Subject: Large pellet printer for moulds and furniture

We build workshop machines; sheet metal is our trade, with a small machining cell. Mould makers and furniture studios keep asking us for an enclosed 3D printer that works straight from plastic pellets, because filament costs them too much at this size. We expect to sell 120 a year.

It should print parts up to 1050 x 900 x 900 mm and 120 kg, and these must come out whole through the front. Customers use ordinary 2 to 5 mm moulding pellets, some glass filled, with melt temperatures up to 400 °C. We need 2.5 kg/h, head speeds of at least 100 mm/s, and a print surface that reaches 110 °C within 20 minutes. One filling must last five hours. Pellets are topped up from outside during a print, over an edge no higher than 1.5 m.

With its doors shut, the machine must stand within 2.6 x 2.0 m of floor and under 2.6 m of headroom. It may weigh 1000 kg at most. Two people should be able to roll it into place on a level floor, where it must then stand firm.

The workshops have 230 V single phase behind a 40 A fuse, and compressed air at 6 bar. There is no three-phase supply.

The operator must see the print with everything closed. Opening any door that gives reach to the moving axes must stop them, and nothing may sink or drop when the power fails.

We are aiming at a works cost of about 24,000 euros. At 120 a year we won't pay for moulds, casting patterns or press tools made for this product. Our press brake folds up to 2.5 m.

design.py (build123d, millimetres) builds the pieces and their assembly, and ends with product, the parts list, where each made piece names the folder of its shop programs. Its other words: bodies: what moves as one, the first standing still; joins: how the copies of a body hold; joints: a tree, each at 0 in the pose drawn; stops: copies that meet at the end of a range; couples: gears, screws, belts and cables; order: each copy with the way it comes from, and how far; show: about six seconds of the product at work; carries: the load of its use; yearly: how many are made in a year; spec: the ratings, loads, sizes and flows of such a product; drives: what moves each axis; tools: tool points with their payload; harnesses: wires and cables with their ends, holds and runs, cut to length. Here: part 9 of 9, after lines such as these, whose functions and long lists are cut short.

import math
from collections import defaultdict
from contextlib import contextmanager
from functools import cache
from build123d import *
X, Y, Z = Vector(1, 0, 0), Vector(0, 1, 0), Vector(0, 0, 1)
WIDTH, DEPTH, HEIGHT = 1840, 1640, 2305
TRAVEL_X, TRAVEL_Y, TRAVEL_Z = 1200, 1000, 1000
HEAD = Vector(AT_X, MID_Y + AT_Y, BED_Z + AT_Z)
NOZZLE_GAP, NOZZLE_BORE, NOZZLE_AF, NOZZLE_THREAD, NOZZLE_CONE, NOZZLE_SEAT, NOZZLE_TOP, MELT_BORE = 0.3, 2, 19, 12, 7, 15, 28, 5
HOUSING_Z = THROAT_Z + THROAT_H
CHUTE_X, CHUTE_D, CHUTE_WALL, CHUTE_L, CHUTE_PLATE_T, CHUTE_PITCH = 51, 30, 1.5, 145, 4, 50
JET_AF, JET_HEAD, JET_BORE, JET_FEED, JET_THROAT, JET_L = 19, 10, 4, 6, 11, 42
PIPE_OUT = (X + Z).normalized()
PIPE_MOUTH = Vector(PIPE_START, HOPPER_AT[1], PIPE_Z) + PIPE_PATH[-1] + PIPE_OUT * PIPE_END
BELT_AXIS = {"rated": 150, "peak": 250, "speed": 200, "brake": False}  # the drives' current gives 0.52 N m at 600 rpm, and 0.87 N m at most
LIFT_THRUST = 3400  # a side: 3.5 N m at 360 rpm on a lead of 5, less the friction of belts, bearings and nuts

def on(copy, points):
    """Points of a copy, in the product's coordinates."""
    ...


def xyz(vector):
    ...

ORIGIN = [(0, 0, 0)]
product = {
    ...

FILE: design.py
    "spec": {
        "size": [2250, None, HEIGHT],
        "grams": 750000,
        "volts": 230,
        "watts": 7000,
        "hot": {"Band heater-1": 450, "Band heater-2": 440, **{f"Heater mat-{k}": 130 for k in (1, 2, 3, 4)}},
        "work": [{"drive": "x motor", "by": "motor", "out": "x axis", "travel": TRAVEL_X, "newtons": 100, "rated": 2400},
                 {"drive": "y motor", "by": "motor", "out": "y axis", "travel": TRAVEL_Y, "newtons": 100, "rated": 520},
                 {"drive": "right z motor", "by": "motor", "out": "z axis", "travel": TRAVEL_Z, "newtons": LIFT_THRUST, "rated": 3500}],
        "loads": [{"joint": "screw", "newton_metres": 29}, *[{"in": copy, "bar": 100} for copy in ("Barrel-1", "Barrel cap-1", "Nozzle-1")],
                  *[{"on": "Nozzle-1", "newtons": BELT_AXIS["rated"], "way": xyz(way), "at": xyz(HEAD + Z * NOZZLE_CONE)} for way in (X, Y)]],  # the nozzle drags on the print
        "flows": [{"of": "plastic melt", "bar": 100, "in": xyz(HEAD + (CHUTE_X, 0, HOUSING_Z + CHUTE_L / 2)), "out": xyz(HEAD + Z * 1.5), "bore": NOZZLE_BORE},
                  {"of": "air", "bar": 4, "in": xyz(*on("Air jet-1", ORIGIN)), "out": xyz(PIPE_MOUTH - PIPE_OUT * 5), "bore": JET_BORE}],
        "mates": [["Frame post-1", "slot I8"], ["Middle side rail-1", "slot B6"], ["Cheek-2", "planetary 60 mount"], ["Y motor stand-1", "NEMA 23 mount"], ["Deck-1", "NEMA 34 mount"],
                  ["Drive flange-1", "planetary 60 mount"], ["X rail-1", "rail 20"], ["Y rail-1", "rail 15"], ["Lift block-1", "bush seat LM25"],
                  ["Screw foot-1", "housing seat 7002"], ["Thrust housing-1", "housing seat 7204"], ["Drive sleeve-1", "keyed hub 14"]],
    },
}
